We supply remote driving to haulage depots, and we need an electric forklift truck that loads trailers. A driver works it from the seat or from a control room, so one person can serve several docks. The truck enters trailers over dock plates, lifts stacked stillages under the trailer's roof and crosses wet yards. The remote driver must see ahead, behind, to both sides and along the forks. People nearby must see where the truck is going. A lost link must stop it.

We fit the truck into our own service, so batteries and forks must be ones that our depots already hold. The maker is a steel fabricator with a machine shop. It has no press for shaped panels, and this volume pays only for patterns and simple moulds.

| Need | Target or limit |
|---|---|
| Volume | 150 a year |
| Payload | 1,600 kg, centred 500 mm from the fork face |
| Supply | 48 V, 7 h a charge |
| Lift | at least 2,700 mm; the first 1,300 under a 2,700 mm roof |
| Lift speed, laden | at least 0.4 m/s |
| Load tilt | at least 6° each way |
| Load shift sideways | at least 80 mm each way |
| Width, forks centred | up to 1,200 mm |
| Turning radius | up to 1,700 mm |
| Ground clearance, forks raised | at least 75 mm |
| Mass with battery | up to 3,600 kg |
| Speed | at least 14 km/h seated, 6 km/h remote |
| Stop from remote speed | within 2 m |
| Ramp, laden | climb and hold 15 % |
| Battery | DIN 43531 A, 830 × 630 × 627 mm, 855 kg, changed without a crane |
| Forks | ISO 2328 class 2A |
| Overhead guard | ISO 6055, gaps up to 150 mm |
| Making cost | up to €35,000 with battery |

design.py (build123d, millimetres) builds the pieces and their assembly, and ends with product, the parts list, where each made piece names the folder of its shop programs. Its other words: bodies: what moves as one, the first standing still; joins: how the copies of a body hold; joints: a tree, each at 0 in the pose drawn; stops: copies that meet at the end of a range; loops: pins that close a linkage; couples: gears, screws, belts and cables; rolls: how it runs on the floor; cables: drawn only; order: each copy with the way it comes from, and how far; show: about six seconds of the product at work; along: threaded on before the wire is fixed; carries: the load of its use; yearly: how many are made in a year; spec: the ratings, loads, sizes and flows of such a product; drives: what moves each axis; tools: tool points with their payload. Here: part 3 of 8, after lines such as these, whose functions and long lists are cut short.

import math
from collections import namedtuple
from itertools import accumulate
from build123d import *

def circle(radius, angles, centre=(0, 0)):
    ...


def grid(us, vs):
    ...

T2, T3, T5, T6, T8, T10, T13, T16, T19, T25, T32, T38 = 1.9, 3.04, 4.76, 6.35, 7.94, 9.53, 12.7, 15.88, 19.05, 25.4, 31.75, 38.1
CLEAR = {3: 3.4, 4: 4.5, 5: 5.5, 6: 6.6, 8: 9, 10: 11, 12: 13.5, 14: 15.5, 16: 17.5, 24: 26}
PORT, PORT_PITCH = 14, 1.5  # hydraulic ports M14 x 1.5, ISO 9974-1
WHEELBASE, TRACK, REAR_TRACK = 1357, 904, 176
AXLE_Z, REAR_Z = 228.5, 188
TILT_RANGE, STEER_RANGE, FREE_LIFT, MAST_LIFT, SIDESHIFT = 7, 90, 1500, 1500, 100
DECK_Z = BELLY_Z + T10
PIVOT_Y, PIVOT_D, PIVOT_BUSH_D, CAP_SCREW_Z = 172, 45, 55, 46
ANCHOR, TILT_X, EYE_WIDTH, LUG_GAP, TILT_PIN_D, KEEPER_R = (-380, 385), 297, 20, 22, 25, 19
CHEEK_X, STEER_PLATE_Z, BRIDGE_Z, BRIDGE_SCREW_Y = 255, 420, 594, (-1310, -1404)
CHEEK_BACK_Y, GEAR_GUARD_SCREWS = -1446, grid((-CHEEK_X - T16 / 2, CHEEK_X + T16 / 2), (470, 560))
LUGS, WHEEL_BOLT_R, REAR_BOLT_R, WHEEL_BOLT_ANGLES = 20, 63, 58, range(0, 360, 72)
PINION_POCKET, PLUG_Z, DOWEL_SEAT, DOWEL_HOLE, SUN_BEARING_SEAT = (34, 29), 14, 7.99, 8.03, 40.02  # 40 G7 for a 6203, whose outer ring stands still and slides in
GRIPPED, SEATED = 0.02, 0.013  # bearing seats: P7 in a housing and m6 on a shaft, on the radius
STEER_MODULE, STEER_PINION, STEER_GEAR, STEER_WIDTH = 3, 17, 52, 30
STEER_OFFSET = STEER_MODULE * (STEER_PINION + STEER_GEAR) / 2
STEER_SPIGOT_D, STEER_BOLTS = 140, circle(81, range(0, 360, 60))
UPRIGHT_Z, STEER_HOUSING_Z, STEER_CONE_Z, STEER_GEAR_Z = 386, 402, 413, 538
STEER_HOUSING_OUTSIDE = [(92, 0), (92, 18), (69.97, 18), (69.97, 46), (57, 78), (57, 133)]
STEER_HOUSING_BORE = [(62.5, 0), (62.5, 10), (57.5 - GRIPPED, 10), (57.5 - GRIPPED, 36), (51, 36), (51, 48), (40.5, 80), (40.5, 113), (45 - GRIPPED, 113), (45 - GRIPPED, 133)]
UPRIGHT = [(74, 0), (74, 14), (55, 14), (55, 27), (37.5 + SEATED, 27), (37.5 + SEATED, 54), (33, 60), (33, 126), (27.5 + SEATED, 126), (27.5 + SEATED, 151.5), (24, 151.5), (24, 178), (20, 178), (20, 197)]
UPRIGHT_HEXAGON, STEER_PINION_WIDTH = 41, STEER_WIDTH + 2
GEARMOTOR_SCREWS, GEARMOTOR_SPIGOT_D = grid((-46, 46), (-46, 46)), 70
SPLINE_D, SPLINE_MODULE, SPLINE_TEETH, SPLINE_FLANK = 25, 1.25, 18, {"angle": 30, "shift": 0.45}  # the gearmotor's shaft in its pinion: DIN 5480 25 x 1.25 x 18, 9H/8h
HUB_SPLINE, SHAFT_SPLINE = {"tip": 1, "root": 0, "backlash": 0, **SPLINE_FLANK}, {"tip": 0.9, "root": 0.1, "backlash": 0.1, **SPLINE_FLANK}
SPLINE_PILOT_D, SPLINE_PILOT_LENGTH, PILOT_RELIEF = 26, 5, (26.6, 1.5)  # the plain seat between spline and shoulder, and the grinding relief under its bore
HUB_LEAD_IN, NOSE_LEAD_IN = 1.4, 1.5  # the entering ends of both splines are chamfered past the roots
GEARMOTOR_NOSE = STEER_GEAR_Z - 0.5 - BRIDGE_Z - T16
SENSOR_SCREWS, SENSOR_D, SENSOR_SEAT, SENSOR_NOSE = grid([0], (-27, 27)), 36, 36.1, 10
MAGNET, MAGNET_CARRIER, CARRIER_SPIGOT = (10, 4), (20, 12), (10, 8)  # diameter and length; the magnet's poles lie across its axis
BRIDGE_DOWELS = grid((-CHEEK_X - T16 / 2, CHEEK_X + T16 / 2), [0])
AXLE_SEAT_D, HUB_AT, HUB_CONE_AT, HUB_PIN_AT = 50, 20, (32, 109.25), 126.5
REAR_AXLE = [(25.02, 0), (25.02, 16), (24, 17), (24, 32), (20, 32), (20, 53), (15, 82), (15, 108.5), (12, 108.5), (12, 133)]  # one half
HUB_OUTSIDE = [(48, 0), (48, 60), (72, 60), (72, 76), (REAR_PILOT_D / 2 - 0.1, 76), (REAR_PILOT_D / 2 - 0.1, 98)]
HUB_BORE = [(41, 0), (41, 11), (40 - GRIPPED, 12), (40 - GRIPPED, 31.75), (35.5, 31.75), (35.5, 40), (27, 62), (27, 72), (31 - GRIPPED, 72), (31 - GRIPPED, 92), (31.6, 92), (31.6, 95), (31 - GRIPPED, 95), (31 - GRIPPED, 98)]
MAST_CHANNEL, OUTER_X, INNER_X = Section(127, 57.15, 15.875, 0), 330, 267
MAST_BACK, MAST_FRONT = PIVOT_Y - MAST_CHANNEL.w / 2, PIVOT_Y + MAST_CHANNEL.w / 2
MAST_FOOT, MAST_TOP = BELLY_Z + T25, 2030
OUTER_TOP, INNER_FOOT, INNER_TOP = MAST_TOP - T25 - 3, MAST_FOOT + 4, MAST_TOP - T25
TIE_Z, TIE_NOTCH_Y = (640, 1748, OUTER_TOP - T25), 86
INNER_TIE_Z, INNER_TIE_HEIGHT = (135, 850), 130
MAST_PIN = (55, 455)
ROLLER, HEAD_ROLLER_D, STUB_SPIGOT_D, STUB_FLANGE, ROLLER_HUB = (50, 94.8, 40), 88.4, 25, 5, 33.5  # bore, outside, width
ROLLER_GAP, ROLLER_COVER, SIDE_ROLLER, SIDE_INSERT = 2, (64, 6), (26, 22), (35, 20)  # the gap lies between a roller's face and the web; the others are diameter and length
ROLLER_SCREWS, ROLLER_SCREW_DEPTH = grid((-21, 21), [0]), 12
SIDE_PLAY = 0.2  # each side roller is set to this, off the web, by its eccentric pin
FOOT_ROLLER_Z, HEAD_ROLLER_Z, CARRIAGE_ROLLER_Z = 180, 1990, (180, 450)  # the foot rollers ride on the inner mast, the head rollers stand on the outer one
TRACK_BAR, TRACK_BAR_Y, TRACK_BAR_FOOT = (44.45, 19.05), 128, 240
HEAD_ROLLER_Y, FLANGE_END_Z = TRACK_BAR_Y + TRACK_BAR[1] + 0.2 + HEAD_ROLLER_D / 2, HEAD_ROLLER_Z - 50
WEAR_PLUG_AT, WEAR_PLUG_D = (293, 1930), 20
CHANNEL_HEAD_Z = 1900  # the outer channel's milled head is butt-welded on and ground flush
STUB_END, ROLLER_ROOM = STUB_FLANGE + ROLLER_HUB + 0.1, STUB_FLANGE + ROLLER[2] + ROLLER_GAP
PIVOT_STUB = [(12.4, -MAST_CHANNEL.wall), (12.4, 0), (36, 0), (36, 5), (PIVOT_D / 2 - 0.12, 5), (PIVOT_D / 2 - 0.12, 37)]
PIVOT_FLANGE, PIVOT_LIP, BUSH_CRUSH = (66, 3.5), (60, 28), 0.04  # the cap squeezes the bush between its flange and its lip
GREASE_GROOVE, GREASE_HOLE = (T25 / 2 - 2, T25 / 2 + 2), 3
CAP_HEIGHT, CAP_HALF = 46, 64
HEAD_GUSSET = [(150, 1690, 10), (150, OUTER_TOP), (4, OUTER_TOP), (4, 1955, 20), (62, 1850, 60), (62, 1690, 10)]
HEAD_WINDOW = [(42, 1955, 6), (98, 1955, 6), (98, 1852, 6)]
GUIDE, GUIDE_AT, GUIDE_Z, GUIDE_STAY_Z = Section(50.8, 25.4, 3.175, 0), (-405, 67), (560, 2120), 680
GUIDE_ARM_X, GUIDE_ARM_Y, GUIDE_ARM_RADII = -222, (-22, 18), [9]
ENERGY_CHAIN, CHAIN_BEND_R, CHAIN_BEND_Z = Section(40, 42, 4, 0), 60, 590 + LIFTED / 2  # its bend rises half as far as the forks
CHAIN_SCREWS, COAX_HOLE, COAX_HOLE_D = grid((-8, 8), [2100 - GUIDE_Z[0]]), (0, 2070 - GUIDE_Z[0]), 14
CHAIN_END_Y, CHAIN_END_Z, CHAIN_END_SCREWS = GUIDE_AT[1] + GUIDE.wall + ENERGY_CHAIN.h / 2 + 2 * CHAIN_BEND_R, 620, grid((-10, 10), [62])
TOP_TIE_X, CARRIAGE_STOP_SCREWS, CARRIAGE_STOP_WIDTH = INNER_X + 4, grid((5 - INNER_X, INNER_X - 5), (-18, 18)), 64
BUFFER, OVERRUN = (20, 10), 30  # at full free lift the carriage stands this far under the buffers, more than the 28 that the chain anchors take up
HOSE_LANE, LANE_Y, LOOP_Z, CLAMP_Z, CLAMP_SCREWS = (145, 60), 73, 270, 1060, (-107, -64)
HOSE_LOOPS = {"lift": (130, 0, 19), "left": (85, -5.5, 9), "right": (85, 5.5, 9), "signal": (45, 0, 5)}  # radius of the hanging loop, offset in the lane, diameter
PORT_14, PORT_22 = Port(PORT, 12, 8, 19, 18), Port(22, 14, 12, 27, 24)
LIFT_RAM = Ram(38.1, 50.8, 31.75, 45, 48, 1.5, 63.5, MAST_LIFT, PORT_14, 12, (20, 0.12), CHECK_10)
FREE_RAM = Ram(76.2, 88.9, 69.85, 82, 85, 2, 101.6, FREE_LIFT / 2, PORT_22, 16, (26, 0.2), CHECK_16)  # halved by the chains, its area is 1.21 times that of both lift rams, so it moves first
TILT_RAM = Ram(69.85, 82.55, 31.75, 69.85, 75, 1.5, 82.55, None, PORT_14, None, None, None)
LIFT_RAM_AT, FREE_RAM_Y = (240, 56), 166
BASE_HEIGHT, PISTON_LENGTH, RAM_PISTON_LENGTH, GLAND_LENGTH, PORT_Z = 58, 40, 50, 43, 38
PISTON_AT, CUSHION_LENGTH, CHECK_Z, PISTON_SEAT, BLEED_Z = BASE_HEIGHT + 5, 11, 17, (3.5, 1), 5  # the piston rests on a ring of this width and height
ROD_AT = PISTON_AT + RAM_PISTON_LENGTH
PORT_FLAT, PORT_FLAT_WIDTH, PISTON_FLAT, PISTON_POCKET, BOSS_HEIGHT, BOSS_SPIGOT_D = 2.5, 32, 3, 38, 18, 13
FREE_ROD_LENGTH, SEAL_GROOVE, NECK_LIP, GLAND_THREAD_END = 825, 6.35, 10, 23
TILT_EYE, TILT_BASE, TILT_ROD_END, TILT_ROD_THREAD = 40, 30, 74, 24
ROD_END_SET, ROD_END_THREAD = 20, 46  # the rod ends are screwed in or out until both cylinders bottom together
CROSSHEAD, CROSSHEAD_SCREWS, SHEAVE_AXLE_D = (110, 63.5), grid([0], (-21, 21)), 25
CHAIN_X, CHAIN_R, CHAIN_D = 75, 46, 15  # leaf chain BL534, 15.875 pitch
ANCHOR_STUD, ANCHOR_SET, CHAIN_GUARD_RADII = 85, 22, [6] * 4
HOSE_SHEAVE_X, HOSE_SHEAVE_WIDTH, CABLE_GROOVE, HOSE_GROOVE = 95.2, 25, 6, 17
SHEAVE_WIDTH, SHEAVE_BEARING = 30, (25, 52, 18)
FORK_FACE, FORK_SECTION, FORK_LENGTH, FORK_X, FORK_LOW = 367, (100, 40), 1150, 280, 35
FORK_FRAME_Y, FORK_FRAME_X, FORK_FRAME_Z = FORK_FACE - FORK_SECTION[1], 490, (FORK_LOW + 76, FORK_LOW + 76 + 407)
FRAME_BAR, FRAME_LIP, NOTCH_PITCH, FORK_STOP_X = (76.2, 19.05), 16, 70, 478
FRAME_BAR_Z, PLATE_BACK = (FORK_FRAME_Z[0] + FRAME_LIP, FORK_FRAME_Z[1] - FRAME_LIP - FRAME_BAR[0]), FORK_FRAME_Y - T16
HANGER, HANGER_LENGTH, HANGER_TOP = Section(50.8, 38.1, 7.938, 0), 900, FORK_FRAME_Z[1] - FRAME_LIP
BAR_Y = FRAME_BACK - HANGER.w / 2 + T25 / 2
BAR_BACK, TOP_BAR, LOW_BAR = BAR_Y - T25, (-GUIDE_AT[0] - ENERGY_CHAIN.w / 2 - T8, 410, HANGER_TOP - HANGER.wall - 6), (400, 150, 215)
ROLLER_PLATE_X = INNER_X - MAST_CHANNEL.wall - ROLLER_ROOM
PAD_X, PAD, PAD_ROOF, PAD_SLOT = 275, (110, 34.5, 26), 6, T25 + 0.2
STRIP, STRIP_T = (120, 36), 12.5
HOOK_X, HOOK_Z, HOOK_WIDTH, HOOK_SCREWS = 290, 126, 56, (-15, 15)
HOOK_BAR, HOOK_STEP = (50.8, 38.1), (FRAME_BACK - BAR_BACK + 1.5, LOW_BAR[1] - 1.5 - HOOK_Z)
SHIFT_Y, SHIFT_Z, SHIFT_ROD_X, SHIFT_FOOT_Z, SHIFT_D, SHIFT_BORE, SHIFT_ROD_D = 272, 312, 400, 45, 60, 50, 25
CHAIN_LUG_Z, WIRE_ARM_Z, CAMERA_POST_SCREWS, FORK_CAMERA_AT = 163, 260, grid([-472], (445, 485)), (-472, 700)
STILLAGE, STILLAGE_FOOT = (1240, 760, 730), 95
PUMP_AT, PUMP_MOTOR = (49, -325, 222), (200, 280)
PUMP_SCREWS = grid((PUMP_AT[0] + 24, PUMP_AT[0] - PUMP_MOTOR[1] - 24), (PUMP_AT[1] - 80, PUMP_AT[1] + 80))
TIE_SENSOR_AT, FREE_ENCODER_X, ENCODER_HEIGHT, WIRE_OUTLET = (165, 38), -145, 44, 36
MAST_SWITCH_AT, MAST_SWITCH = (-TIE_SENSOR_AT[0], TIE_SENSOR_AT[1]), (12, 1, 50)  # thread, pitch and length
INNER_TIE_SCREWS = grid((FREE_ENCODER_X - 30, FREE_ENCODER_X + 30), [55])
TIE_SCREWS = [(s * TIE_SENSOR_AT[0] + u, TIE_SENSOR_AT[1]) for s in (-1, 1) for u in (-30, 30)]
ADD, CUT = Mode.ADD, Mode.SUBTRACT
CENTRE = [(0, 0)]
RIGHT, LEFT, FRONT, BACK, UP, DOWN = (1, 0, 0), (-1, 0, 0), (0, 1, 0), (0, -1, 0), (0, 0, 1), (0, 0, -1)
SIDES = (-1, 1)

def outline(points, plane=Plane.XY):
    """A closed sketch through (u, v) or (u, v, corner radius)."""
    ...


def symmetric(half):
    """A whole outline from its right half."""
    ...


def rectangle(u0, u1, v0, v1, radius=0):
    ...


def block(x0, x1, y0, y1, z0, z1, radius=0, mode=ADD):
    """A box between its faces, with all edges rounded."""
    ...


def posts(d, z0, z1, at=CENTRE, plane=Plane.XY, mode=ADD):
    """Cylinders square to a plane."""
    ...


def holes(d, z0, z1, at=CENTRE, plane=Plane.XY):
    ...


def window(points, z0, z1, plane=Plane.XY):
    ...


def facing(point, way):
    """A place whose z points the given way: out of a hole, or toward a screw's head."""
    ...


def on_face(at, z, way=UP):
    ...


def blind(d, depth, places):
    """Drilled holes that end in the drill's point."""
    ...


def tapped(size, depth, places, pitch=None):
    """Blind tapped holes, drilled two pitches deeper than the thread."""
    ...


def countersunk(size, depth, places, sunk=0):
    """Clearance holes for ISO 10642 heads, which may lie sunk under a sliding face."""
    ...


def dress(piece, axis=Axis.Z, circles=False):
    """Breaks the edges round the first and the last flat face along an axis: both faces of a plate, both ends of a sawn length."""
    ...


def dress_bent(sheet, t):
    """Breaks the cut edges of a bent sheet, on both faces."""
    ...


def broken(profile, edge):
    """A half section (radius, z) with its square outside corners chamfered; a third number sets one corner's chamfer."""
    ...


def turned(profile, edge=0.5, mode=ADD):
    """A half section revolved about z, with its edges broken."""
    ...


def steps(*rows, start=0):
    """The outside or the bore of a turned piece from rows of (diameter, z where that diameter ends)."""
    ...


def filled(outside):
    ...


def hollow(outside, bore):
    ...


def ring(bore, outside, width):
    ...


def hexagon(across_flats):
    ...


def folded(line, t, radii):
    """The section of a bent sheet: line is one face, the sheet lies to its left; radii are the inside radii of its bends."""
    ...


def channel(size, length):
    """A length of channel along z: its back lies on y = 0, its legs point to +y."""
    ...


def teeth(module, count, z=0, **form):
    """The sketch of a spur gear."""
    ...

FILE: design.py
# Steering unit


def make_steering_housing():
    with BuildPart() as part:
        turned(hollow(STEER_HOUSING_OUTSIDE, STEER_HOUSING_BORE), 1)
        holes(10, 0, STEER_PLATE_Z - STEER_HOUSING_Z, STEER_BOLTS)
    return part.part


def make_upright():
    (_, low), (_, high), _, (_, top) = UPRIGHT[-4:]
    with BuildPart() as part:
        turned(filled(UPRIGHT), 1)
        with BuildPart(mode=CUT):
            posts(50, low, high)
            window(hexagon(UPRIGHT_HEXAGON - 0.05), low, high)
        blind(CARRIER_SPIGOT[0], CARRIER_SPIGOT[1] + 2, on_face(CENTRE, top))
    return part.part


def make_magnet_carrier():
    (d, t), (_, top), (spigot, depth) = MAGNET, MAGNET_CARRIER, CARRIER_SPIGOT
    with BuildPart() as part:  # aluminium: it stands the magnet clear of the upright's steel, which would short its field
        turned([(0, -depth), *steps((spigot + 0.02, 0), MAGNET_CARRIER, start=-depth), *steps((d + 0.1, top - t), start=top), (0, top - t)], 0.5)
    return part.part


def make_wheel_neck():
    with BuildPart() as part:
        extrude(outline(symmetric([(52, -52, 50), (52, 60, 200), (64, UPRIGHT_Z - REAR_Z)])), T32)
        holes(AXLE_SEAT_D, 0, T32)
        dress(part)
    return part.part


def rear_axle_profile():
    return filled([(r, -z) for r, z in REAR_AXLE[:0:-1]] + REAR_AXLE[1:])


def make_rear_axle():
    with BuildPart() as part:
        turned(rear_axle_profile(), 0.8)
        holes(4, -15, 15, grid([0], (-HUB_PIN_AT, HUB_PIN_AT)), Plane.XZ)
    return part.part


def make_rear_hub():
    with BuildPart() as part:
        turned(hollow(HUB_OUTSIDE, HUB_BORE), 0.6)
        holes(14, HUB_OUTSIDE[2][1], HUB_OUTSIDE[3][1], circle(REAR_BOLT_R, WHEEL_BOLT_ANGLES))
    return part.part


def make_hub_cap():
    with BuildPart() as part:
        turned([(29.6, -6), (30.8, -6), (31.4, -4), (31.4, -3.1), (30.9, -3.1), (30.9, 0), (34, 0), (34, 2), (31, 2), (28, 18), (0, 20), (0, 18.5), (26.8, 16.6), (29.6, 1)], 0)
    return part.part


def make_hub_nut():
    with BuildPart() as part:
        extrude(outline(hexagon(36)), 15)
        holes(24, 0, 15)
        with PolarLocations(16, 6, 30):
            with Locations((0, 0, 13)):
                Box(12, 5, 4, mode=CUT)
    return part.part


def make_upright_nut():
    with BuildPart() as part:
        turned(ring(40, 58, 9), 1)
        with PolarLocations(29, 4):
            Box(5, 6, 20, mode=CUT)
    return part.part


def make_steering_gear():
    with BuildPart() as part:
        extrude(teeth(STEER_MODULE, STEER_GEAR, backlash=0.2), STEER_WIDTH, UP)
        window(hexagon(UPRIGHT_HEXAGON), 0, STEER_WIDTH)
    return part.part


def steering_pinion_blank():
    pilot, (relief_d, relief_width) = STEER_PINION_WIDTH - SPLINE_PILOT_LENGTH, PILOT_RELIEF
    r, floor = SPLINE_MODULE * SPLINE_TEETH / 2, pilot - relief_width
    bore = [(r, 0), (r, floor - HUB_LEAD_IN), (r + HUB_LEAD_IN, floor), *steps((relief_d, pilot), (SPLINE_PILOT_D, STEER_PINION_WIDTH), start=floor)]
    return broken(hollow(steps((STEER_MODULE * (STEER_PINION + 2), STEER_PINION_WIDTH)), bore), 0.5)


def make_steering_pinion():
    with BuildPart() as part:  # it goes on with assembly paste against fretting; the end screw clamps it to the shaft's shoulder
        turned(steering_pinion_blank(), 0)
        extrude(teeth(STEER_MODULE, STEER_PINION, backlash=0.2), STEER_PINION_WIDTH, UP, mode=Mode.INTERSECT)
        extrude(teeth(SPLINE_MODULE, SPLINE_TEETH, **HUB_SPLINE), STEER_PINION_WIDTH, UP, mode=CUT)
    return part.part


def make_steering_bridge():
    with BuildPart() as part:
        extrude(outline(rectangle(-CHEEK_X - T16, CHEEK_X + T16, CHEEK_BACK_Y + WHEELBASE + 2, 68, 10)), T16)
        holes(CLEAR[8], 0, T16, [(s * (CHEEK_X + T16 / 2), y + WHEELBASE) for s in SIDES for y in BRIDGE_SCREW_Y])
        holes(GEARMOTOR_SPIGOT_D, 0, T16, [(STEER_OFFSET, 0)])
        holes(8, 0, T16, [(x + STEER_OFFSET, y) for x, y in GEARMOTOR_SCREWS])
        holes(DOWEL_HOLE, 0, T16, BRIDGE_DOWELS)
        holes(SENSOR_SEAT, 0, T16)
        holes(5, 0, T16, SENSOR_SCREWS)
    return part.part


def make_steering_motor():
    with BuildPart() as part:
        extrude(outline(rectangle(-56, 56, -56, 56, 10)), 10)
        turned(filled(steps((GEARMOTOR_SPIGOT_D - 0.06, 0), (98, 92), (106, 222), (80, 240), start=-8)), 1.5)
        holes(30.1, -8, 40)
        holes(60.2, 20, 40)
        holes(CLEAR[8], 0, 10, GEARMOTOR_SCREWS)
    return part.part


def make_steering_motor_shaft():
    shoulder = GEARMOTOR_NOSE + STEER_WIDTH + 1.5
    pilot = shoulder - SPLINE_PILOT_LENGTH
    nose, *outside = steps((SPLINE_D, pilot), (SPLINE_PILOT_D - 0.03, shoulder), (30, 20.05), (60, 39.95), start=GEARMOTOR_NOSE)
    with BuildPart() as part:
        turned(filled([(*nose, NOSE_LEAD_IN), *outside]))
        with BuildPart(mode=CUT):
            posts(SPLINE_PILOT_D, GEARMOTOR_NOSE, pilot)
            extrude(teeth(SPLINE_MODULE, SPLINE_TEETH, GEARMOTOR_NOSE, **SHAFT_SPLINE), pilot - GEARMOTOR_NOSE, UP, mode=CUT)
        holes(10, GEARMOTOR_NOSE, GEARMOTOR_NOSE + 22)
    return part.part


def make_angle_sensor():
    with BuildPart() as part:
        turned(filled(steps((SENSOR_D, 0), (40, 22), start=-SENSOR_NOSE)), 1)
        extrude(outline(rectangle(-14, 14, -35, 35, 10)), 4)
        holes(CLEAR[5], 0, 4, SENSOR_SCREWS)
    return part.part


# Outer and inner mast


def web_holes(at):
    holes(STUB_SPIGOT_D, -MAST_CHANNEL.wall, 0, at, Plane.XZ)


def make_outer_channel():
    with BuildPart() as part:
        channel(MAST_CHANNEL, CHANNEL_HEAD_Z - MAST_FOOT)
        web_holes([(0, AXLE_Z - MAST_FOOT)])
        dress(part)
    return part.part


def channel_head(way):
    """Its front flange lies on that side of x, and ends under the head roller."""
    half, wall = MAST_CHANNEL.w / 2, MAST_CHANNEL.wall
    with BuildPart() as part:
        channel(MAST_CHANNEL, MAST_TOP - CHANNEL_HEAD_Z)
        block(*sorted((0, way * half)), wall, MAST_CHANNEL.h, FLANGE_END_Z - CHANNEL_HEAD_Z, MAST_TOP, mode=CUT)
        web_holes([(way * (HEAD_ROLLER_Y - PIVOT_Y), HEAD_ROLLER_Z - CHANNEL_HEAD_Z)])
        holes(WEAR_PLUG_D, *sorted((-way * half, way * (wall - half))), [(OUTER_X - WEAR_PLUG_AT[0], WEAR_PLUG_AT[1] - CHANNEL_HEAD_Z)], Plane.YZ)
        dress(part)
    return part.part


def make_left_channel_head():
    return channel_head(-1)


def make_right_channel_head():
    return channel_head(1)


def make_inner_channel():
    with BuildPart() as part:
        channel(MAST_CHANNEL, INNER_TOP - INNER_FOOT)
        web_holes([(0, FOOT_ROLLER_Z - INNER_FOOT)])
        dress(part)
    return part.part


def make_track_bar():
    width, t = TRACK_BAR
    with BuildPart() as part:  # with it the inner channel becomes a J section, on which the head roller runs
        block(-width / 2, width / 2, -t / 2, t / 2, 0, INNER_TOP - TRACK_BAR_FOOT)
        dress(part)
    return part.part


def side_roller(reach):
    """The small roller in a combined bearing's middle; it takes the side thrust on the channel's web."""
    d, width = SIDE_ROLLER
    posts(d, -width / 2, width / 2, [(0, reach - d / 2)], Plane.YZ)


def make_head_roller():
    """Origin: its axle's foot on the outer channel's web."""
    outside, width = HEAD_ROLLER_D, ROLLER[2]
    reach = OUTER_X - MAST_CHANNEL.wall - INNER_X - SIDE_PLAY
    with BuildPart() as part:
        turned(filled([(30, 0), (30, 1), (outside / 2, 1, 1.5), (outside / 2, width + 1, 1.5)]), 0)
        side_roller(reach)
        holes(24, 0, 30)
    return part.part


def make_wear_plug():
    with BuildPart() as part:  # it is screwed in until the track bar has 0.2 of play
        turned(filled(steps((WEAR_PLUG_D, 20))), 1)
        window(hexagon(10), 12, 20)
    return part.part


def ram_places():
    return grid((-LIFT_RAM_AT[0], LIFT_RAM_AT[0]), [LIFT_RAM_AT[1]])


def make_mast_foot():
    with BuildPart() as part:
        extrude(outline(symmetric([(OUTER_X + 4, MAST_FRONT - 2), (OUTER_X + 4, 92), (264, 80, 10), (264, 24, 20), (190, 24, 20), (140, 70, 40)])), T25)
        window(rectangle(-170, 170, 125, 195, 20), 0, T25)
        countersunk(10, T25, on_face(ram_places(), 0, DOWN))
        dress(part)
    return part.part


def make_mast_tie():
    x, y = LIFT_RAM_AT
    with BuildPart() as part:
        extrude(outline(symmetric([(INNER_X + 6, TIE_NOTCH_Y), (INNER_X + 6, MAST_BACK), (OUTER_X, MAST_BACK), (OUTER_X, 40, 20), (285, 0, 30), (190, 0, 60), (140, 12, 60)])), T25)
        window(rectangle(-HOSE_LANE[0], HOSE_LANE[0], HOSE_LANE[1], TIE_NOTCH_Y + 20, 10), 0, T25)
        holes(LIFT_RAM.neck + 1, 0, T25, ram_places())
        for s in SIDES:
            block(s * x - 22, s * x + 22, y, TIE_NOTCH_Y, 0, T25, mode=CUT)
        holes(6, 0, T25, TIE_SCREWS)
        holes(14, 0, T25, [TIE_SENSOR_AT])  # the height encoder's wire
        holes(MAST_SWITCH[0], 0, T25, [MAST_SWITCH_AT])
        dress(part)
    return part.part


def make_head_gusset():
    with BuildPart() as part:
        extrude(outline(HEAD_GUSSET), T10)
        window(HEAD_WINDOW, 0, T10)
        dress(part)
    return part.part


def make_tilt_lug():
    reach = MAST_BACK - MAST_PIN[0]
    with BuildPart() as part:
        extrude(outline([(reach, -70), (-32, -32, 28), (-32, 32, 28), (reach, 70)]), T13)
        holes(TILT_PIN_D, 0, T13)
        holes(6, 0, T13, [(KEEPER_R, 0)])
        dress(part)
    return part.part


def make_pivot_stub():
    with BuildPart() as part:  # its spigot fills the web, and is welded round and ground flush inside, where a side roller runs over it
        turned(filled(PIVOT_STUB), 1)
    return part.part


def pivot_bush_profile():
    (flange, t), (lip, end), (low, high), seat = PIVOT_FLANGE, PIVOT_LIP, GREASE_GROOVE, PIVOT_BUSH_D + BUSH_CRUSH
    outside = steps((flange, 0), (seat, low), (PIVOT_BUSH_D - 2, high), (seat, T25 + 0.3), (lip, end), start=-t)
    return hollow(outside, steps((PIVOT_D, low), (PIVOT_D + 2, high), (PIVOT_D, end), start=-t))

def make_pivot_bush():
    with BuildPart() as part:  # grease from the cap's nipple goes round the outer groove and through the hole to the inner one
        turned(pivot_bush_profile(), 0.4)
        holes(GREASE_HOLE, 0, PIVOT_BUSH_D, [(0, T25 / 2)], Plane.YZ)
    return part.part


def make_pivot_cap():
    with BuildPart() as part:
        extrude(outline([(0, -CAP_HALF), (CAP_HEIGHT, -CAP_HALF, 6), (CAP_HEIGHT, CAP_HALF, 6), (0, CAP_HALF)]), T25)
        dress(part)
        holes(PIVOT_BUSH_D, 0, T25)
        holes(CLEAR[12], 0, CAP_HEIGHT, grid((-CAP_SCREW_Z, CAP_SCREW_Z), [T25 / 2]), Plane.YZ)
        holes(6, 0, CAP_HEIGHT, [(0, T25 / 2)], Plane.YZ)
    return part.part


def make_inner_tie():
    with BuildPart() as part:
        extrude(outline(symmetric([(INNER_X - 16, 0), (INNER_X - 16, INNER_TIE_HEIGHT)])), T19)
        holes(6, 0, T19, INNER_TIE_SCREWS)
        dress(part)
    return part.part


def make_top_tie():
    with BuildPart() as part:
        extrude(outline(symmetric([(INNER_X - MAST_CHANNEL.wall + 2, MAST_BACK + 13, 6), (INNER_X - MAST_CHANNEL.wall + 2, MAST_FRONT, 3), (TOP_TIE_X, MAST_FRONT, 3), (TOP_TIE_X, 22, 30), (150, 22, 60), (100, 48, 60)])), T25)
        holes(CLEAR[12], 0, T25, ram_places())
        holes(10, 0, T25, carriage_stop_screws())
        dress(part)
    return part.part


def carriage_stop_screws():
    return [(x, PIVOT_Y + y) for x, y in CARRIAGE_STOP_SCREWS]


def buffer_places():
    return grid((T25 / 2 - ROLLER_PLATE_X, ROLLER_PLATE_X - T25 / 2), [0])


def make_carriage_stop():
    with BuildPart() as part:  # one bar over both arms of the top tie: it catches a carriage that overruns its chains
        extrude(outline(rectangle(-TOP_TIE_X, TOP_TIE_X, -CARRIAGE_STOP_WIDTH / 2, CARRIAGE_STOP_WIDTH / 2, 8)), T25)
        holes(CLEAR[10], 0, T25, CARRIAGE_STOP_SCREWS)
        tapped(6, 12, on_face(buffer_places(), 0, DOWN))
        dress(part)
    return part.part


def make_buffer():
    with BuildPart() as part:
        turned(filled(steps((6, 0), BUFFER, start=-10)), 1)
    return part.part


def make_cylinder_shelf():
    with BuildPart() as part:
        extrude(outline(symmetric([(52, MAST_BACK), (48, FREE_RAM_Y + 48, 40)])), T38)
        countersunk(10, T38, on_face([(0, FREE_RAM_Y)], 0, DOWN))
        dress(part)
    return part.part


def make_cylinder_collar():
    with BuildPart() as part:
        extrude(outline(symmetric([(CHAIN_X + 21, MAST_BACK), (CHAIN_X + 21, 146, 12), (60, 152, 8), (50, FREE_RAM_Y + 58, 48)])), T19)
        holes(FREE_RAM.tube + 1, 0, T19, [(0, FREE_RAM_Y)])
        holes(CLEAR[16], 0, T19, grid((-CHAIN_X, CHAIN_X), [FREE_RAM_Y - CHAIN_R + 4]))
        dress(part)
    return part.part


def make_roller_stub():
    """In an inner channel its spigot fills the web, and is welded round and ground flush inside, where the carriage's side roller runs over it."""
    d, depth = SIDE_INSERT
    with BuildPart() as part:  # the combined bearing's axle: it is welded on bare, and ring and side roller go back on after painting
        turned(filled(steps((STUB_SPIGOT_D - 0.2, 0), (ROLLER_COVER[0], STUB_FLANGE), (ROLLER[0] - 0.02, STUB_END), start=-MAST_CHANNEL.wall)), 0.5)
        holes(d, STUB_END - depth, STUB_END)
        tapped(5, ROLLER_SCREW_DEPTH, on_face(ROLLER_SCREWS, STUB_END))
    return part.part


def make_side_roller():
    (d, depth), (cover, t) = SIDE_INSERT, ROLLER_COVER
    with BuildPart() as part:  # with its insert, whose cover keeps the ring on; drawn as one with its pin
        turned(filled(steps((d, STUB_END), (cover, STUB_END + t), start=STUB_END - depth + 1)), 0.5)
        side_roller(ROLLER_ROOM - SIDE_PLAY)
        countersunk(5, t + depth, on_face(ROLLER_SCREWS, STUB_END + t))
    return part.part


def make_mast_roller():
    (bore, outside, width), recess = ROLLER, ROLLER_COVER[0] / 2 + 0.5
    with BuildPart() as part:
        turned([(bore / 2, 0), (outside / 2, 0, 1.5), (outside / 2, width, 1.5), (recess, width), (recess, ROLLER_HUB), (bore / 2, ROLLER_HUB)], 0.8)
    return part.part


def circlip(groove, outside, t):
    with BuildPart() as part:
        posts(outside, 0, t)
        holes(groove, 0, t)
        block(0, outside, -2, 2, 0, t, mode=CUT)
    return part.part


def guide_arm_line():
    return [(GUIDE_AT[0] - GUIDE.w / 2 - 4, GUIDE_Z[1]), (GUIDE_ARM_X, GUIDE_Z[1]), (GUIDE_ARM_X, TIE_Z[2])]


def make_guide_arm():
    (back, front), reach = GUIDE_ARM_Y, GUIDE_AT[1] + GUIDE.h + 4
    with BuildPart() as part:  # a bent strip from the outer mast's top tie to the head of the guide; it passes behind the inner mast
        extrude(outline(folded(guide_arm_line(), T5, GUIDE_ARM_RADII), Plane.XY.offset(-reach)), reach - back)
        window([(-OUTER_X - 40, -reach - 1), (-OUTER_X, -front, 20), (0, -front), (0, -reach - 1)], -2200, -1900, Plane.XZ)
        block(GUIDE_ARM_X - 10, 0, 0, OUTER_TOP, -reach, 0, mode=CUT)
        dress_bent(part, T5)
    return part.part


def make_guide_stay():
    x, y = GUIDE_AT[0] + GUIDE.w / 2, GUIDE_AT[1]
    with BuildPart() as part:
        extrude(outline([(-OUTER_X, MAST_BACK), (-OUTER_X, PIVOT_Y), (x, y + GUIDE.h), (x, y), (x + 20, y, 6)]), T8)
        dress(part)
    return part.part


def make_hose_bracket():
    left, right = CLAMP_SCREWS[0] - 14, CLAMP_SCREWS[1] + 18
    with BuildPart() as part:
        extrude(outline([(left, TIE_Z[0] + T25), (10, TIE_Z[0] + T25), (right, CLAMP_Z + 24, 10), (left, CLAMP_Z + 24, 10)]), T8)
        holes(CLEAR[6], 0, T8, grid(CLAMP_SCREWS, [CLAMP_Z]))
        dress(part)
    return part.part


def make_hose_clamp():
    with BuildPart() as part:  # the fixed end of the loops that hang between the masts
        block(-HOSE_LANE[0], -30, HOSE_LANE[1], TIE_NOTCH_Y, CLAMP_Z - 15, CLAMP_Z + 15)
        for x, offset, d in HOSE_LOOPS.values():
            holes(d, CLAMP_Z - 15, CLAMP_Z + 15, [(-x, LANE_Y + offset)])
        holes(6, -TIE_NOTCH_Y, 0, grid(CLAMP_SCREWS, [CLAMP_Z]), Plane.XZ)
    return part.part


def make_energy_chain_guide():
    with BuildPart() as part:
        channel(GUIDE, GUIDE_Z[1] - GUIDE_Z[0])
        holes(CLEAR[5], -GUIDE.wall, 0, CHAIN_SCREWS, Plane.XZ)
        holes(COAX_HOLE_D, -GUIDE.wall, 0, [COAX_HOLE], Plane.XZ)
        dress(part)
    return part.part


def make_energy_chain():
    width, height, wall, _ = ENERGY_CHAIN
    low, high = CHAIN_BEND_Z - GUIDE_Z[0], CHAIN_SCREWS[0][1] + 12
    with BuildPart() as part:  # the run that hangs in the guide from its upper end; its bend and its run up to the carriage are among the cables
        block(-width / 2, width / 2, 0, height, low, high)
        block(wall - width / 2, width / 2 - wall, wall, height, low, high, mode=CUT)
        with Locations(*[(0, height - 2, z) for z in range(int(low) + 20, int(high) - 50, 42)]):  # link bars
            Box(width, 6, 22)
        holes(CLEAR[5], -wall, 0, CHAIN_SCREWS, Plane.XZ)
        holes(COAX_HOLE_D, -wall, 0, [COAX_HOLE], Plane.XZ)
    return part.part


def make_chain_end():
    """The energy chain's moving end; it lies on z = 0, and the chain leaves it toward -y."""
    width, height, wall, _ = ENERGY_CHAIN
    with BuildPart() as part:
        block(-height / 2, height / 2, 0, 50, 0, width)
        block(-height / 2, height / 2, 0, 74, 0, wall)
        block(wall - height / 2, height / 2 - wall, 0, 50, width / 2 - 5, width / 2 + 5, mode=CUT)
        holes(CLEAR[5], 0, wall, CHAIN_END_SCREWS)
    return part.part


# Cylinders


def barrel_length(ram):
    return ROD_AT + ram.stroke - NECK_LIP - BASE_HEIGHT


def ram_base_profile(ram):
    pocket, play = ram.cushion
    return filled(steps((ram.tube, BASE_HEIGHT), (ram.bore - 0.1, PISTON_AT), (pocket - play, PISTON_AT + CUSHION_LENGTH)))


def port_face(ram):
    return facing((ram.tube / 2 - PORT_FLAT, 0, PORT_Z), RIGHT)


def ram_base(ram):
    with BuildPart() as part:  # the oil leaves through its nose, which enters the piston's pocket and throttles the end of the way down
        turned(ram_base_profile(ram), 1)
        block(ram.tube / 2 - PORT_FLAT, ram.tube, -30, 30, PORT_Z - PORT_FLAT_WIDTH / 2, PORT_Z + PORT_FLAT_WIDTH / 2, mode=CUT)  # the fitting seals on this flat
        tapped(10, 17, on_face(CENTRE, 0, DOWN))
        tapped(ram.port.thread, ram.tube / 2 - PORT_FLAT - 3, [port_face(ram)], PORT_PITCH)
        blind(ram.port.bore, PISTON_AT + CUSHION_LENGTH - PORT_Z, on_face(CENTRE, PISTON_AT + CUSHION_LENGTH))
    return part.part


def ram_barrel(ram):
    with BuildPart() as part:
        turned(ring(ram.bore, ram.tube, barrel_length(ram)), 0)
    return part.part


def gland_seat(ram, z):
    """The bore that takes a gland whose inner end lies at z."""
    step = [(ram.bore / 2, z - 0.5), (ram.seat / 2, z - 0.5)] if ram.seat > ram.bore else []
    return [*step, (ram.seat / 2, z + 16), (ram.thread / 2, z + 19.5), (ram.thread / 2, z + GLAND_LENGTH)]


def ram_neck_profile(ram):
    return hollow(steps((ram.neck, NECK_LIP + GLAND_LENGTH), start=-12), [(ram.tube / 2 + 0.2, -12), (ram.tube / 2 + 0.2, 0), (ram.bore / 2, 0), *gland_seat(ram, NECK_LIP)])


def ram_neck(ram):
    with BuildPart() as part:
        turned(ram_neck_profile(ram), 0.5)
        holes(6, 0, ram.neck, [(0, BLEED_Z)], Plane.YZ)  # the bleed valve lets the air out from under the gland
    return part.part


def gland_profile(ram):
    pilot, rod, end = ram.seat - 0.08, ram.rod + 0.1, GLAND_LENGTH + 12
    outside = steps((pilot, 6), (ram.seat - 3.2, 8.8), (pilot, 25), (ram.thread, GLAND_LENGTH - 4), (ram.thread - 1.5 * ram.pitch, GLAND_LENGTH), (ram.neck, end))
    return hollow(outside, steps((rod, 29), (ram.rod + SEAL_GROOVE, 34), (rod, end - 5), (ram.rod + 8, end)))


def gland_pin_holes(ram):
    return circle((ram.neck + ram.rod + 8) / 4, (0, 180))


def gland(ram):
    with BuildPart() as part:
        turned(gland_profile(ram), 0.3)
        blind(5, 5, on_face(gland_pin_holes(ram), GLAND_LENGTH + 12))  # for a pin spanner
    return part.part


def ram_piston_profile(ram):
    (pocket, _), (seat, relief) = ram.cushion, PISTON_SEAT
    return hollow(steps((pocket + 2 * seat, relief), (ram.bore - 0.16, RAM_PISTON_LENGTH)), steps((pocket, PISTON_POCKET), (ram.screw + 1, RAM_PISTON_LENGTH)))


def piston_flat(ram):
    return ram.bore / 2 - PISTON_FLAT


def check_places(ram):
    return [facing((s * piston_flat(ram), 0, CHECK_Z), (s, 0, 0)) for s in SIDES]


def ram_piston(ram):
    with BuildPart() as part:  # it guides the rod and stops on the gland; oil passes it along both flats
        turned(ram_piston_profile(ram), 0.3)
        for s in SIDES:
            block(*sorted((s * piston_flat(ram), s * ram.bore)), -30, 30, 0, RAM_PISTON_LENGTH, mode=CUT)
        tapped(ram.check.thread, ram.check.length + 2 * ram.check.pitch, check_places(ram), ram.check.pitch)
        holes(ram.check.bore, -ram.bore, ram.bore, [(0, CHECK_Z)], Plane.YZ)
    return part.part


def check_valve(size):
    """It lets the oil out of the cushion's pocket for lifting, and shuts on the way down."""
    with BuildPart() as part:  # its thread is set in anaerobic sealant; drawn open, without its disc
        turned(hollow(steps((size.thread, 0), start=-size.length), steps((size.bore, 0), start=-size.length)), 0.5)
        block(-size.thread, size.thread, -0.6, 0.6, -1.5, 0, mode=CUT)  # for the fitting tool
    return part.part


def lift_rod_length():
    return INNER_TOP - MAST_FOOT - ROD_AT


def make_lift_base():
    return ram_base(LIFT_RAM)


def make_lift_barrel():
    return ram_barrel(LIFT_RAM)


def make_lift_neck():
    return ram_neck(LIFT_RAM)


def make_lift_gland():
    return gland(LIFT_RAM)


def make_lift_piston():
    return ram_piston(LIFT_RAM)


def make_lift_rod():
    with BuildPart() as part:
        posts(LIFT_RAM.rod, 0, lift_rod_length())
        tapped(12, 24, on_face(CENTRE, 0, DOWN) + on_face(CENTRE, lift_rod_length()))
    return part.part


def make_free_lift_base():
    return ram_base(FREE_RAM)


def make_free_lift_barrel():
    return ram_barrel(FREE_RAM)


def make_free_lift_neck():
    return ram_neck(FREE_RAM)


def make_free_lift_gland():
    return gland(FREE_RAM)


def make_free_lift_piston():
    return ram_piston(FREE_RAM)


def make_free_lift_rod():
    with BuildPart() as part:
        posts(FREE_RAM.rod, 0, FREE_ROD_LENGTH)
        tapped(FREE_RAM.screw, 28, on_face(CENTRE, 0, DOWN))
        tapped(10, 18, on_face(CROSSHEAD_SCREWS, FREE_ROD_LENGTH))
    return part.part


def mast_at(tilt):
    return Pos(0, PIVOT_Y, AXLE_Z) * Rot(tilt, 0, 0) * Pos(0, -PIVOT_Y, -AXLE_Z)


def tilt_span(tilt):
    """From the anchor pin to the mast's pin."""
    return (mast_at(tilt) * Pos(0, *MAST_PIN)).position - Vector(0, *ANCHOR)


def tilt_gland_at():
    return TILT_BASE + PISTON_LENGTH + round(tilt_span(-TILT_RANGE).length - tilt_span(TILT_RANGE).length + 0.05, 1)


def tilt_barrel_profile():
    end = tilt_gland_at() + GLAND_LENGTH
    return [(0, 0), (TILT_RAM.tube / 2, 0, 3), (TILT_RAM.tube / 2, end), *gland_seat(TILT_RAM, tilt_gland_at())[::-1], (TILT_RAM.bore / 2, TILT_BASE), (20, TILT_BASE), (20, 14), (0, 14)]


def tilt_ports():
    return TILT_BASE - 8, tilt_gland_at() - 6


def make_tilt_barrel():
    with BuildPart() as part:
        turned(tilt_barrel_profile(), 0.5)
        holes(BOSS_SPIGOT_D, 0, TILT_RAM.tube / 2, [(0, z) for z in tilt_ports()], Plane.YZ)
    return part.part


def make_port_boss():
    with BuildPart() as part:
        turned(filled(steps((BOSS_SPIGOT_D - 0.1, 0), (24, BOSS_HEIGHT), start=-4)), 0.5)
        tapped(PORT, PORT_14.stud + 1, on_face(CENTRE, BOSS_HEIGHT), PORT_PITCH)
        holes(PORT_14.bore, -4, BOSS_HEIGHT)
    return part.part


def make_tilt_gland():
    return gland(TILT_RAM)


def tilt_piston_profile():
    land = TILT_RAM.bore - 0.1
    return hollow(steps((land, 14), (TILT_RAM.bore - 9, 20), (land, PISTON_LENGTH - 13), (50, PISTON_LENGTH)), steps((TILT_ROD_THREAD, PISTON_LENGTH)))


def make_tilt_piston():
    with BuildPart() as part:  # its thread is set in anaerobic sealant, which locks it too
        turned(tilt_piston_profile(), 0.5)
    return part.part


def tilt_rod_length():
    """Between its shoulders."""
    return round(tilt_span(TILT_RANGE).length - TILT_EYE - TILT_BASE - PISTON_LENGTH - TILT_ROD_END - ROD_END_SET - 0.05, 1)


def tilt_rod_profile():
    end, relief = tilt_rod_length(), TILT_ROD_THREAD - 3
    return filled(steps((TILT_ROD_THREAD, -5), (relief, 0), (TILT_RAM.rod, end), (relief, end + 5), (TILT_ROD_THREAD, end + ROD_END_THREAD), start=-36))


def make_tilt_rod():
    with BuildPart() as part:
        turned(tilt_rod_profile(), 1)
    return part.part


def rod_eye(neck, reach):
    posts(58, -EYE_WIDTH / 2 + 0.2, EYE_WIDTH / 2 - 0.2, plane=Plane.YZ)
    block(-EYE_WIDTH / 2 + 0.2, EYE_WIDTH / 2 - 0.2, -neck / 2, neck / 2, 0, reach)
    holes(TILT_PIN_D, -EYE_WIDTH, EYE_WIDTH, plane=Plane.YZ)


def make_base_eye():
    with BuildPart() as part:
        rod_eye(52, TILT_EYE)
    return part.part


def make_rod_end():
    with BuildPart() as part:
        rod_eye(36, 43)
        posts(36, 40, TILT_ROD_END)
        holes(TILT_ROD_THREAD, 43, TILT_ROD_END)
    return part.part


def tilt_pin_profile():
    return filled(steps((TILT_PIN_D - 0.06, 0), (50, 5), start=-2 * T13 - LUG_GAP - 2))


def make_tilt_pin():
    with BuildPart() as part:
        turned(tilt_pin_profile(), 1)
        holes(CLEAR[6], 0, 5, [(KEEPER_R, 0)])
    return part.part


def hose_fitting(port):
    with BuildPart() as part:  # its stud is ISO 9974-2, with a soft seal under the hexagon
        posts(port.thread, -port.stud, 0)
        extrude(outline(hexagon(port.flats)), 8)
        posts(port.thread + 2, 8, port.nose)
        holes(port.bore, -port.stud, port.nose)
    return part.part


def make_crosshead():
    length, height = CROSSHEAD
    with BuildPart() as part:
        block(-length / 2, length / 2, -height / 2, height / 2, 0, height)
        holes(SHEAVE_AXLE_D, -length, length, [(0, height / 2)], Plane.YZ)
        holes(CLEAR[10], 0, height, CROSSHEAD_SCREWS)
    return part.part


def sheave_axle_end():
    return HOSE_SHEAVE_X + HOSE_SHEAVE_WIDTH + 0.3


def sheave_axle_profile():
    end, d = sheave_axle_end(), SHEAVE_AXLE_D - 0.04
    return filled(steps((d, -end - 1.3), (23.9, -end), (d, end), (23.9, end + 1.3), (d, end + 5), start=-end - 5))


def sheave_spacer_profile():
    return ring(SHEAVE_AXLE_D + 0.2, 32, CHAIN_X - SHEAVE_BEARING[2] / 2 - CROSSHEAD[0] / 2)


def make_sheave_spacer():
    with BuildPart() as part:
        turned(sheave_spacer_profile(), 0.3)
    return part.part


def make_sheave_axle():
    with BuildPart() as part:
        turned(sheave_axle_profile(), 0.3)
    return part.part


def sheave_profile():
    tread, half, seat = 2 * CHAIN_R - CHAIN_D, SHEAVE_WIDTH / 2, SHEAVE_BEARING[2] / 2
    return hollow(steps((tread + 14, 4 - half), (tread, half - 4), (tread + 14, half), start=-half), steps((46, -seat), (SHEAVE_BEARING[1] - 2 * GRIPPED, half), start=-half))


def make_sheave():
    with BuildPart() as part:
        turned(sheave_profile(), 0.5)
    return part.part


def hose_sheave_profile():
    rim = 2 * CHAIN_R + 8
    outside = steps((rim, CABLE_GROOVE - 3), (2 * CHAIN_R - 5, CABLE_GROOVE + 3), (rim, HOSE_GROOVE - 5), (2 * CHAIN_R - 9, HOSE_GROOVE + 5), (rim, HOSE_SHEAVE_WIDTH))
    return hollow(outside, steps((SHEAVE_AXLE_D + 0.2, HOSE_SHEAVE_WIDTH)))


def make_hose_sheave():
    with BuildPart() as part:  # it carries a sideshift hose and the encoder's cable beside the chain
        turned(hose_sheave_profile(), 0.5)
    return part.part


def chain_guard_line():
    return [(-124, 28), (-54, 28), (-26, 0), (26, 0), (54, 28), (124, 28)]


def make_chain_guard():
    with BuildPart() as part:
        extrude(outline(folded(chain_guard_line(), T3, CHAIN_GUARD_RADII)), 34, both=True)
        holes(CLEAR[10], -T3, 0, CROSSHEAD_SCREWS, Plane.XZ)
        dress_bent(part, T3)
    return part.part


def make_chain_anchor():
    with BuildPart() as part:  # its two nuts level the forks and lock each other
        posts(16, -ANCHOR_STUD, 0)
        block(-12, 12, -10, 10, 0, 40)
        fillet(part.edges().filter_by(Axis.X).group_by(Axis.Z)[-1], 8)
    return part.part


# Carriage and forks


def make_roller_plate():
    top, notch = MAST_TOP - FREE_LIFT - BUFFER[1] - OVERRUN, SHIFT_D / 2 + 2
    with BuildPart() as part:
        extrude(outline([(130, 140, 20), (232, 140, 5), (232, 172, 4), (BAR_BACK, 172), (BAR_BACK, SHIFT_Z - notch), (236, SHIFT_Z - notch, 5), (236, SHIFT_Z + notch, 5), (BAR_BACK, SHIFT_Z + notch),
                         (BAR_BACK, 455), (232, 455, 5), (232, top, 10), (130, top, 20)]), T25)
        holes(STUB_SPIGOT_D, 0, T25, grid([PIVOT_Y], CARRIAGE_ROLLER_Z))
        tapped(10, 19, [facing((BAR_BACK, SHIFT_Z + s * SHIFT_FOOT_Z, T25 / 2), RIGHT) for s in SIDES])
        dress(part)
    return part.part


def make_top_bar():
    x, low, high = TOP_BAR
    with BuildPart() as part:
        extrude(outline(rectangle(-x, x, low, high)), T25)
        tapped(6, 14, [facing((s * PAD_X, high, T25 / 2), FRONT) for s in SIDES])
        dress(part)
    return part.part


def strip_screws():
    return [(u, (LOW_BAR[1] + 200) / 2) for u in (-40, 40)]


def make_low_bar():
    x, low, high = LOW_BAR
    with BuildPart() as part:
        extrude(outline(rectangle(-x, x, low, high)), T25)
        holes(6, 0, T25, [(s * PAD_X + u, z) for s in SIDES for u, z in strip_screws()])
        dress(part)
    return part.part


def make_chain_lug():
    with BuildPart() as part:
        extrude(outline(symmetric([(19, BAR_BACK), (19, FREE_RAM_Y + CHAIN_R - 21, 15)])), T38)
        holes(CLEAR[16], 0, T38, [(0, FREE_RAM_Y + CHAIN_R)])
        dress(part)
    return part.part


def make_wire_arm():
    x, y = FREE_ENCODER_X, MAST_BACK + WIRE_OUTLET
    with BuildPart() as part:  # the free lift encoder's wire hooks into it, straight over its outlet
        extrude(outline([(T25 - ROLLER_PLATE_X, y - 10), (x + 10, y - 10, 6), (x + 10, y + 10, 6), (T25 - ROLLER_PLATE_X, y + 10)]), T5)
        holes(5, 0, T5, [(x + 2, y)])
        dress(part)
    return part.part


def make_chain_arm():
    back, front, low, top = CHAIN_END_Y - 21, CHAIN_END_Y + 21, TOP_BAR[1], CHAIN_END_Z + 76
    with BuildPart() as part:  # on the top bar's left end; it carries the energy chain's moving end
        extrude(outline([(BAR_Y, low), (BAR_Y, low + 46), (front, low + 46, 5), (front, top, 6), (back, top, 6), (back, low, 40)]), T8)
        holes(5, 0, T8, [(CHAIN_END_Y + u, CHAIN_END_Z + v) for u, v in CHAIN_END_SCREWS])
        dress(part)
    return part.part


def make_slide_pad():
    length, width, height = PAD
    with BuildPart() as part:
        block(-length / 2, length / 2, -width / 2, width / 2, PAD_ROOF - height, PAD_ROOF)
        block(-length, length, -PAD_SLOT / 2, PAD_SLOT / 2, -height, 0, mode=CUT)
        countersunk(6, PAD_ROOF, on_face(CENTRE, PAD_ROOF), 1)
    return part.part


def make_bearing_strip():
    z = strip_screws()[0][1]
    with BuildPart() as part:
        extrude(outline(rectangle(-STRIP[0] / 2, STRIP[0] / 2, z - STRIP[1] / 2, z + STRIP[1] / 2, 4)), STRIP_T)
        countersunk(6, STRIP_T, on_face(strip_screws(), 0, DOWN), 1)
    return part.part


def hook_screws():
    return [(s * HOOK_X + u, (HOOK_Z + LOW_BAR[1]) / 2) for s in SIDES for u in HOOK_SCREWS]


def make_fork_frame():
    low, high = FORK_FRAME_Z
    with BuildPart() as part:
        extrude(outline(rectangle(-FORK_FRAME_X, FORK_FRAME_X, low, high, 4)), T16)
        window(rectangle(-SHIFT_ROD_X + 12, SHIFT_ROD_X - 12, FRAME_BAR_Z[0] + FRAME_BAR[0] + 10, FRAME_BAR_Z[1] - 10, 30), 0, T16)
        for k in range(-6, 7):  # notches for the forks' latch pins
            window(rectangle(k * NOTCH_PITCH - 9, k * NOTCH_PITCH + 9, high - 10, high + 10, 3), 0, T16)
        countersunk(10, T16, on_face(hook_screws(), 0, DOWN))
        tapped(8, 15, [facing((s * FORK_STOP_X, high, T16 / 2), FRONT) for s in SIDES])  # these screws' heads keep the forks from sliding off
        dress(part)
    return part.part


def frame_bar(low, d, at):
    with BuildPart() as part:  # welded behind the plate along both edges, it makes a carriage bar 35 thick with the 16 lip
        block(-FORK_FRAME_X, FORK_FRAME_X, low, low + FRAME_BAR[0], 0, FRAME_BAR[1])
        holes(d, 0, FRAME_BAR[1], at)
        dress(part, Axis.X)
    return part.part


def make_lower_frame_bar():
    return frame_bar(FRAME_BAR_Z[0], CLEAR[10], hook_screws())


def make_upper_frame_bar():
    return frame_bar(FRAME_BAR_Z[1], 8, CAMERA_POST_SCREWS)


def make_hanger():
    with BuildPart() as part:
        channel(HANGER, HANGER_LENGTH)
        holes(6, -HANGER.wall, 0, [(0, HANGER_LENGTH / 2 + s * PAD_X) for s in SIDES], Plane.XZ)  # grease nipples over the pads
        dress(part)
    return part.part


def make_sideshift_lug():
    with BuildPart() as part:
        extrude(outline([(PLATE_BACK, SHIFT_Z - 80), (SHIFT_Y - 20, SHIFT_Z - 20, 12), (SHIFT_Y - 20, SHIFT_Z + 20, 12), (PLATE_BACK, SHIFT_Z + 80)]), T16)
        holes(CLEAR[10], 0, T16, [(SHIFT_Y, SHIFT_Z)])
        dress(part)
    return part.part


def make_lower_hook():
    with BuildPart() as part:
        block(-HOOK_WIDTH / 2, HOOK_WIDTH / 2, -HOOK_BAR[0], 0, 0, HOOK_BAR[1])
        block(-HOOK_WIDTH, HOOK_WIDTH, -HOOK_STEP[0], 0, HOOK_STEP[1], 50, mode=CUT)
        tapped(10, 18, [facing((u, 0, hook_screws()[0][1] - HOOK_Z), FRONT) for u in HOOK_SCREWS])
        dress(part, Axis.X)
    return part.part


def make_shift_cylinder():
    foot = BAR_BACK - SHIFT_Y
    with BuildPart() as part:
        turned(hollow(steps((SHIFT_D, ROLLER_PLATE_X), start=-ROLLER_PLATE_X), steps((SHIFT_ROD_D + 0.1, -SIDESHIFT - 15), (SHIFT_BORE, SIDESHIFT + 15), (SHIFT_ROD_D + 0.1, ROLLER_PLATE_X), start=-ROLLER_PLATE_X)), 1)
        for s, way in grid(SIDES, SIDES):
            block(foot, foot + 10, *sorted((way * 20.5, way * (SHIFT_FOOT_Z + 14))), *sorted((s * (ROLLER_PLATE_X - T25), s * ROLLER_PLATE_X)))
        holes(CLEAR[10], foot, foot + 10, grid((-SHIFT_FOOT_Z, SHIFT_FOOT_Z), (T25 / 2 - ROLLER_PLATE_X, ROLLER_PLATE_X - T25 / 2)), Plane.YZ)
    return part.part


def make_shift_rod():
    with BuildPart() as part:
        turned(filled(steps((SHIFT_ROD_D, -15), (SHIFT_BORE - 0.1, 15), (SHIFT_ROD_D, SHIFT_ROD_X), start=-SHIFT_ROD_X)))
        for z in (-SHIFT_ROD_X, SHIFT_ROD_X - 22):
            holes(10, z, z + 22)
    return part.part


def make_fork():
    """A forged arm with welded hooks, ISO 2328 class 2A."""
    t, (low, high) = FORK_SECTION[1], FORK_FRAME_Z
    tip, slot = FORK_FACE + FORK_LENGTH, PLATE_BACK - 1
    with BuildPart() as part:
        extrude(outline([(FORK_FRAME_Y, FORK_LOW, 30), (tip - 650, FORK_LOW, 2000), (tip, FORK_LOW + t - 12, 4), (tip, FORK_LOW + t, 6), (FORK_FACE, FORK_LOW + t, 20), (FORK_FACE, high + 30, 20),
                         (slot - 17, high + 30, 10), (slot - 17, high - 13, 3), (slot, high - 13, 3), (slot, high), (FORK_FRAME_Y - 5, high), (FORK_FRAME_Y - 5, high + 4, 2), (FORK_FRAME_Y, high + 4, 2),
                         (FORK_FRAME_Y, low - 3), (slot, low - 3), (slot, low + 11, 3), (slot - 17, low + 11, 3), (slot - 17, low - 26, 10), (FORK_FRAME_Y, low - 30, 5)]), FORK_SECTION[0])
        holes(16, -high - 30, -high, [(FORK_FRAME_Y - T16 / 2, FORK_SECTION[0] / 2)], Plane.XZ)
    return part.part


def make_fork_latch():
    with BuildPart() as part:
        turned(filled(steps((12, -30), (16, 0), (22, 8), (8, 14), (28, 28), start=-38)), 1)
    return part.part


def make_camera_post():
    x, z = FORK_CAMERA_AT
    with BuildPart() as part:
        extrude(outline([(x - 17, FRAME_BAR_Z[1], 6), (x + 17, FRAME_BAR_Z[1], 6), (x + 17, z - 60, 20), (x + 45, z - 30, 10), (x + 45, z + 30, 10), (x - 30, z + 30, 10), (x - 30, z - 30, 10), (x - 17, z - 45, 20)]), T8)
        holes(CLEAR[8], 0, T8, [FORK_CAMERA_AT])
        countersunk(8, T8, on_face(CAMERA_POST_SCREWS, T8))
        dress(part)
    return part.part


def make_stillage():
    """The load: a stacking frame with its origin under the middle of its floor's near edge."""
    (width, depth, height), foot = STILLAGE, STILLAGE_FOOT
    x, top = width / 2, height - foot
    with BuildPart() as part:
        block(-x + 5, x - 5, 0, depth, 0, 45)
        for u, v in grid((-x, x - 55), (0, depth - 55)):
            block(u, u + 55, v, v + 55, -foot, top)
        for z in (top / 2 - 20, top - 90):
            for u in (-x + 8, x - 38):
                block(u, u + 30, 0, depth, z, z + 45)
        for u in (-x + 14, x - 18):
            block(u, u + 4, 0, depth, 0, top - 60)
        for u in (-x + 8, x - 38):
            block(u, u + 30, depth / 2 - 20, depth / 2 + 20, 0, top - 60)
        for v in (8, depth - 38):
            block(-x + 8, x - 8, v, v + 30, top - 90, top - 45)
    return part.part


def make_tote():
    with BuildPart() as part:
        extrude(outline(rectangle(-180, 180, -290, 290, 15)), 400, taper=-1)
        extrude(outline(rectangle(-195, 195, -305, 305, 15), Plane.XY.offset(375)), 25)
        window(rectangle(-174, 174, -284, 284, 12), 6, 400)
    return part.part


# Hydraulics


def make_pump_motor():
    d, length = PUMP_MOTOR
    foot = DECK_Z - PUMP_AT[2]
    with BuildPart() as part:
        posts(d - 12, -length, 0, plane=Plane.YZ)
        for x in (-length + 10, -30):
            posts(d, x, x + 20, plane=Plane.YZ)
        for x, _ in PUMP_SCREWS[::2]:
            block(x - PUMP_AT[0] - 18, x - PUMP_AT[0] + 18, -96, 96, foot, foot + 10)
        block(-length - 40, 40, -40, 40, foot, foot + 10)
        block(-length + 10, -10, -40, 40, foot, -85)
        block(-200, -90, -40, 40, 85, 114, 3)  # terminals
        holes(CLEAR[10], foot, foot + 10, [(x - PUMP_AT[0], y - PUMP_AT[1]) for x, y in PUMP_SCREWS])
    return part.part
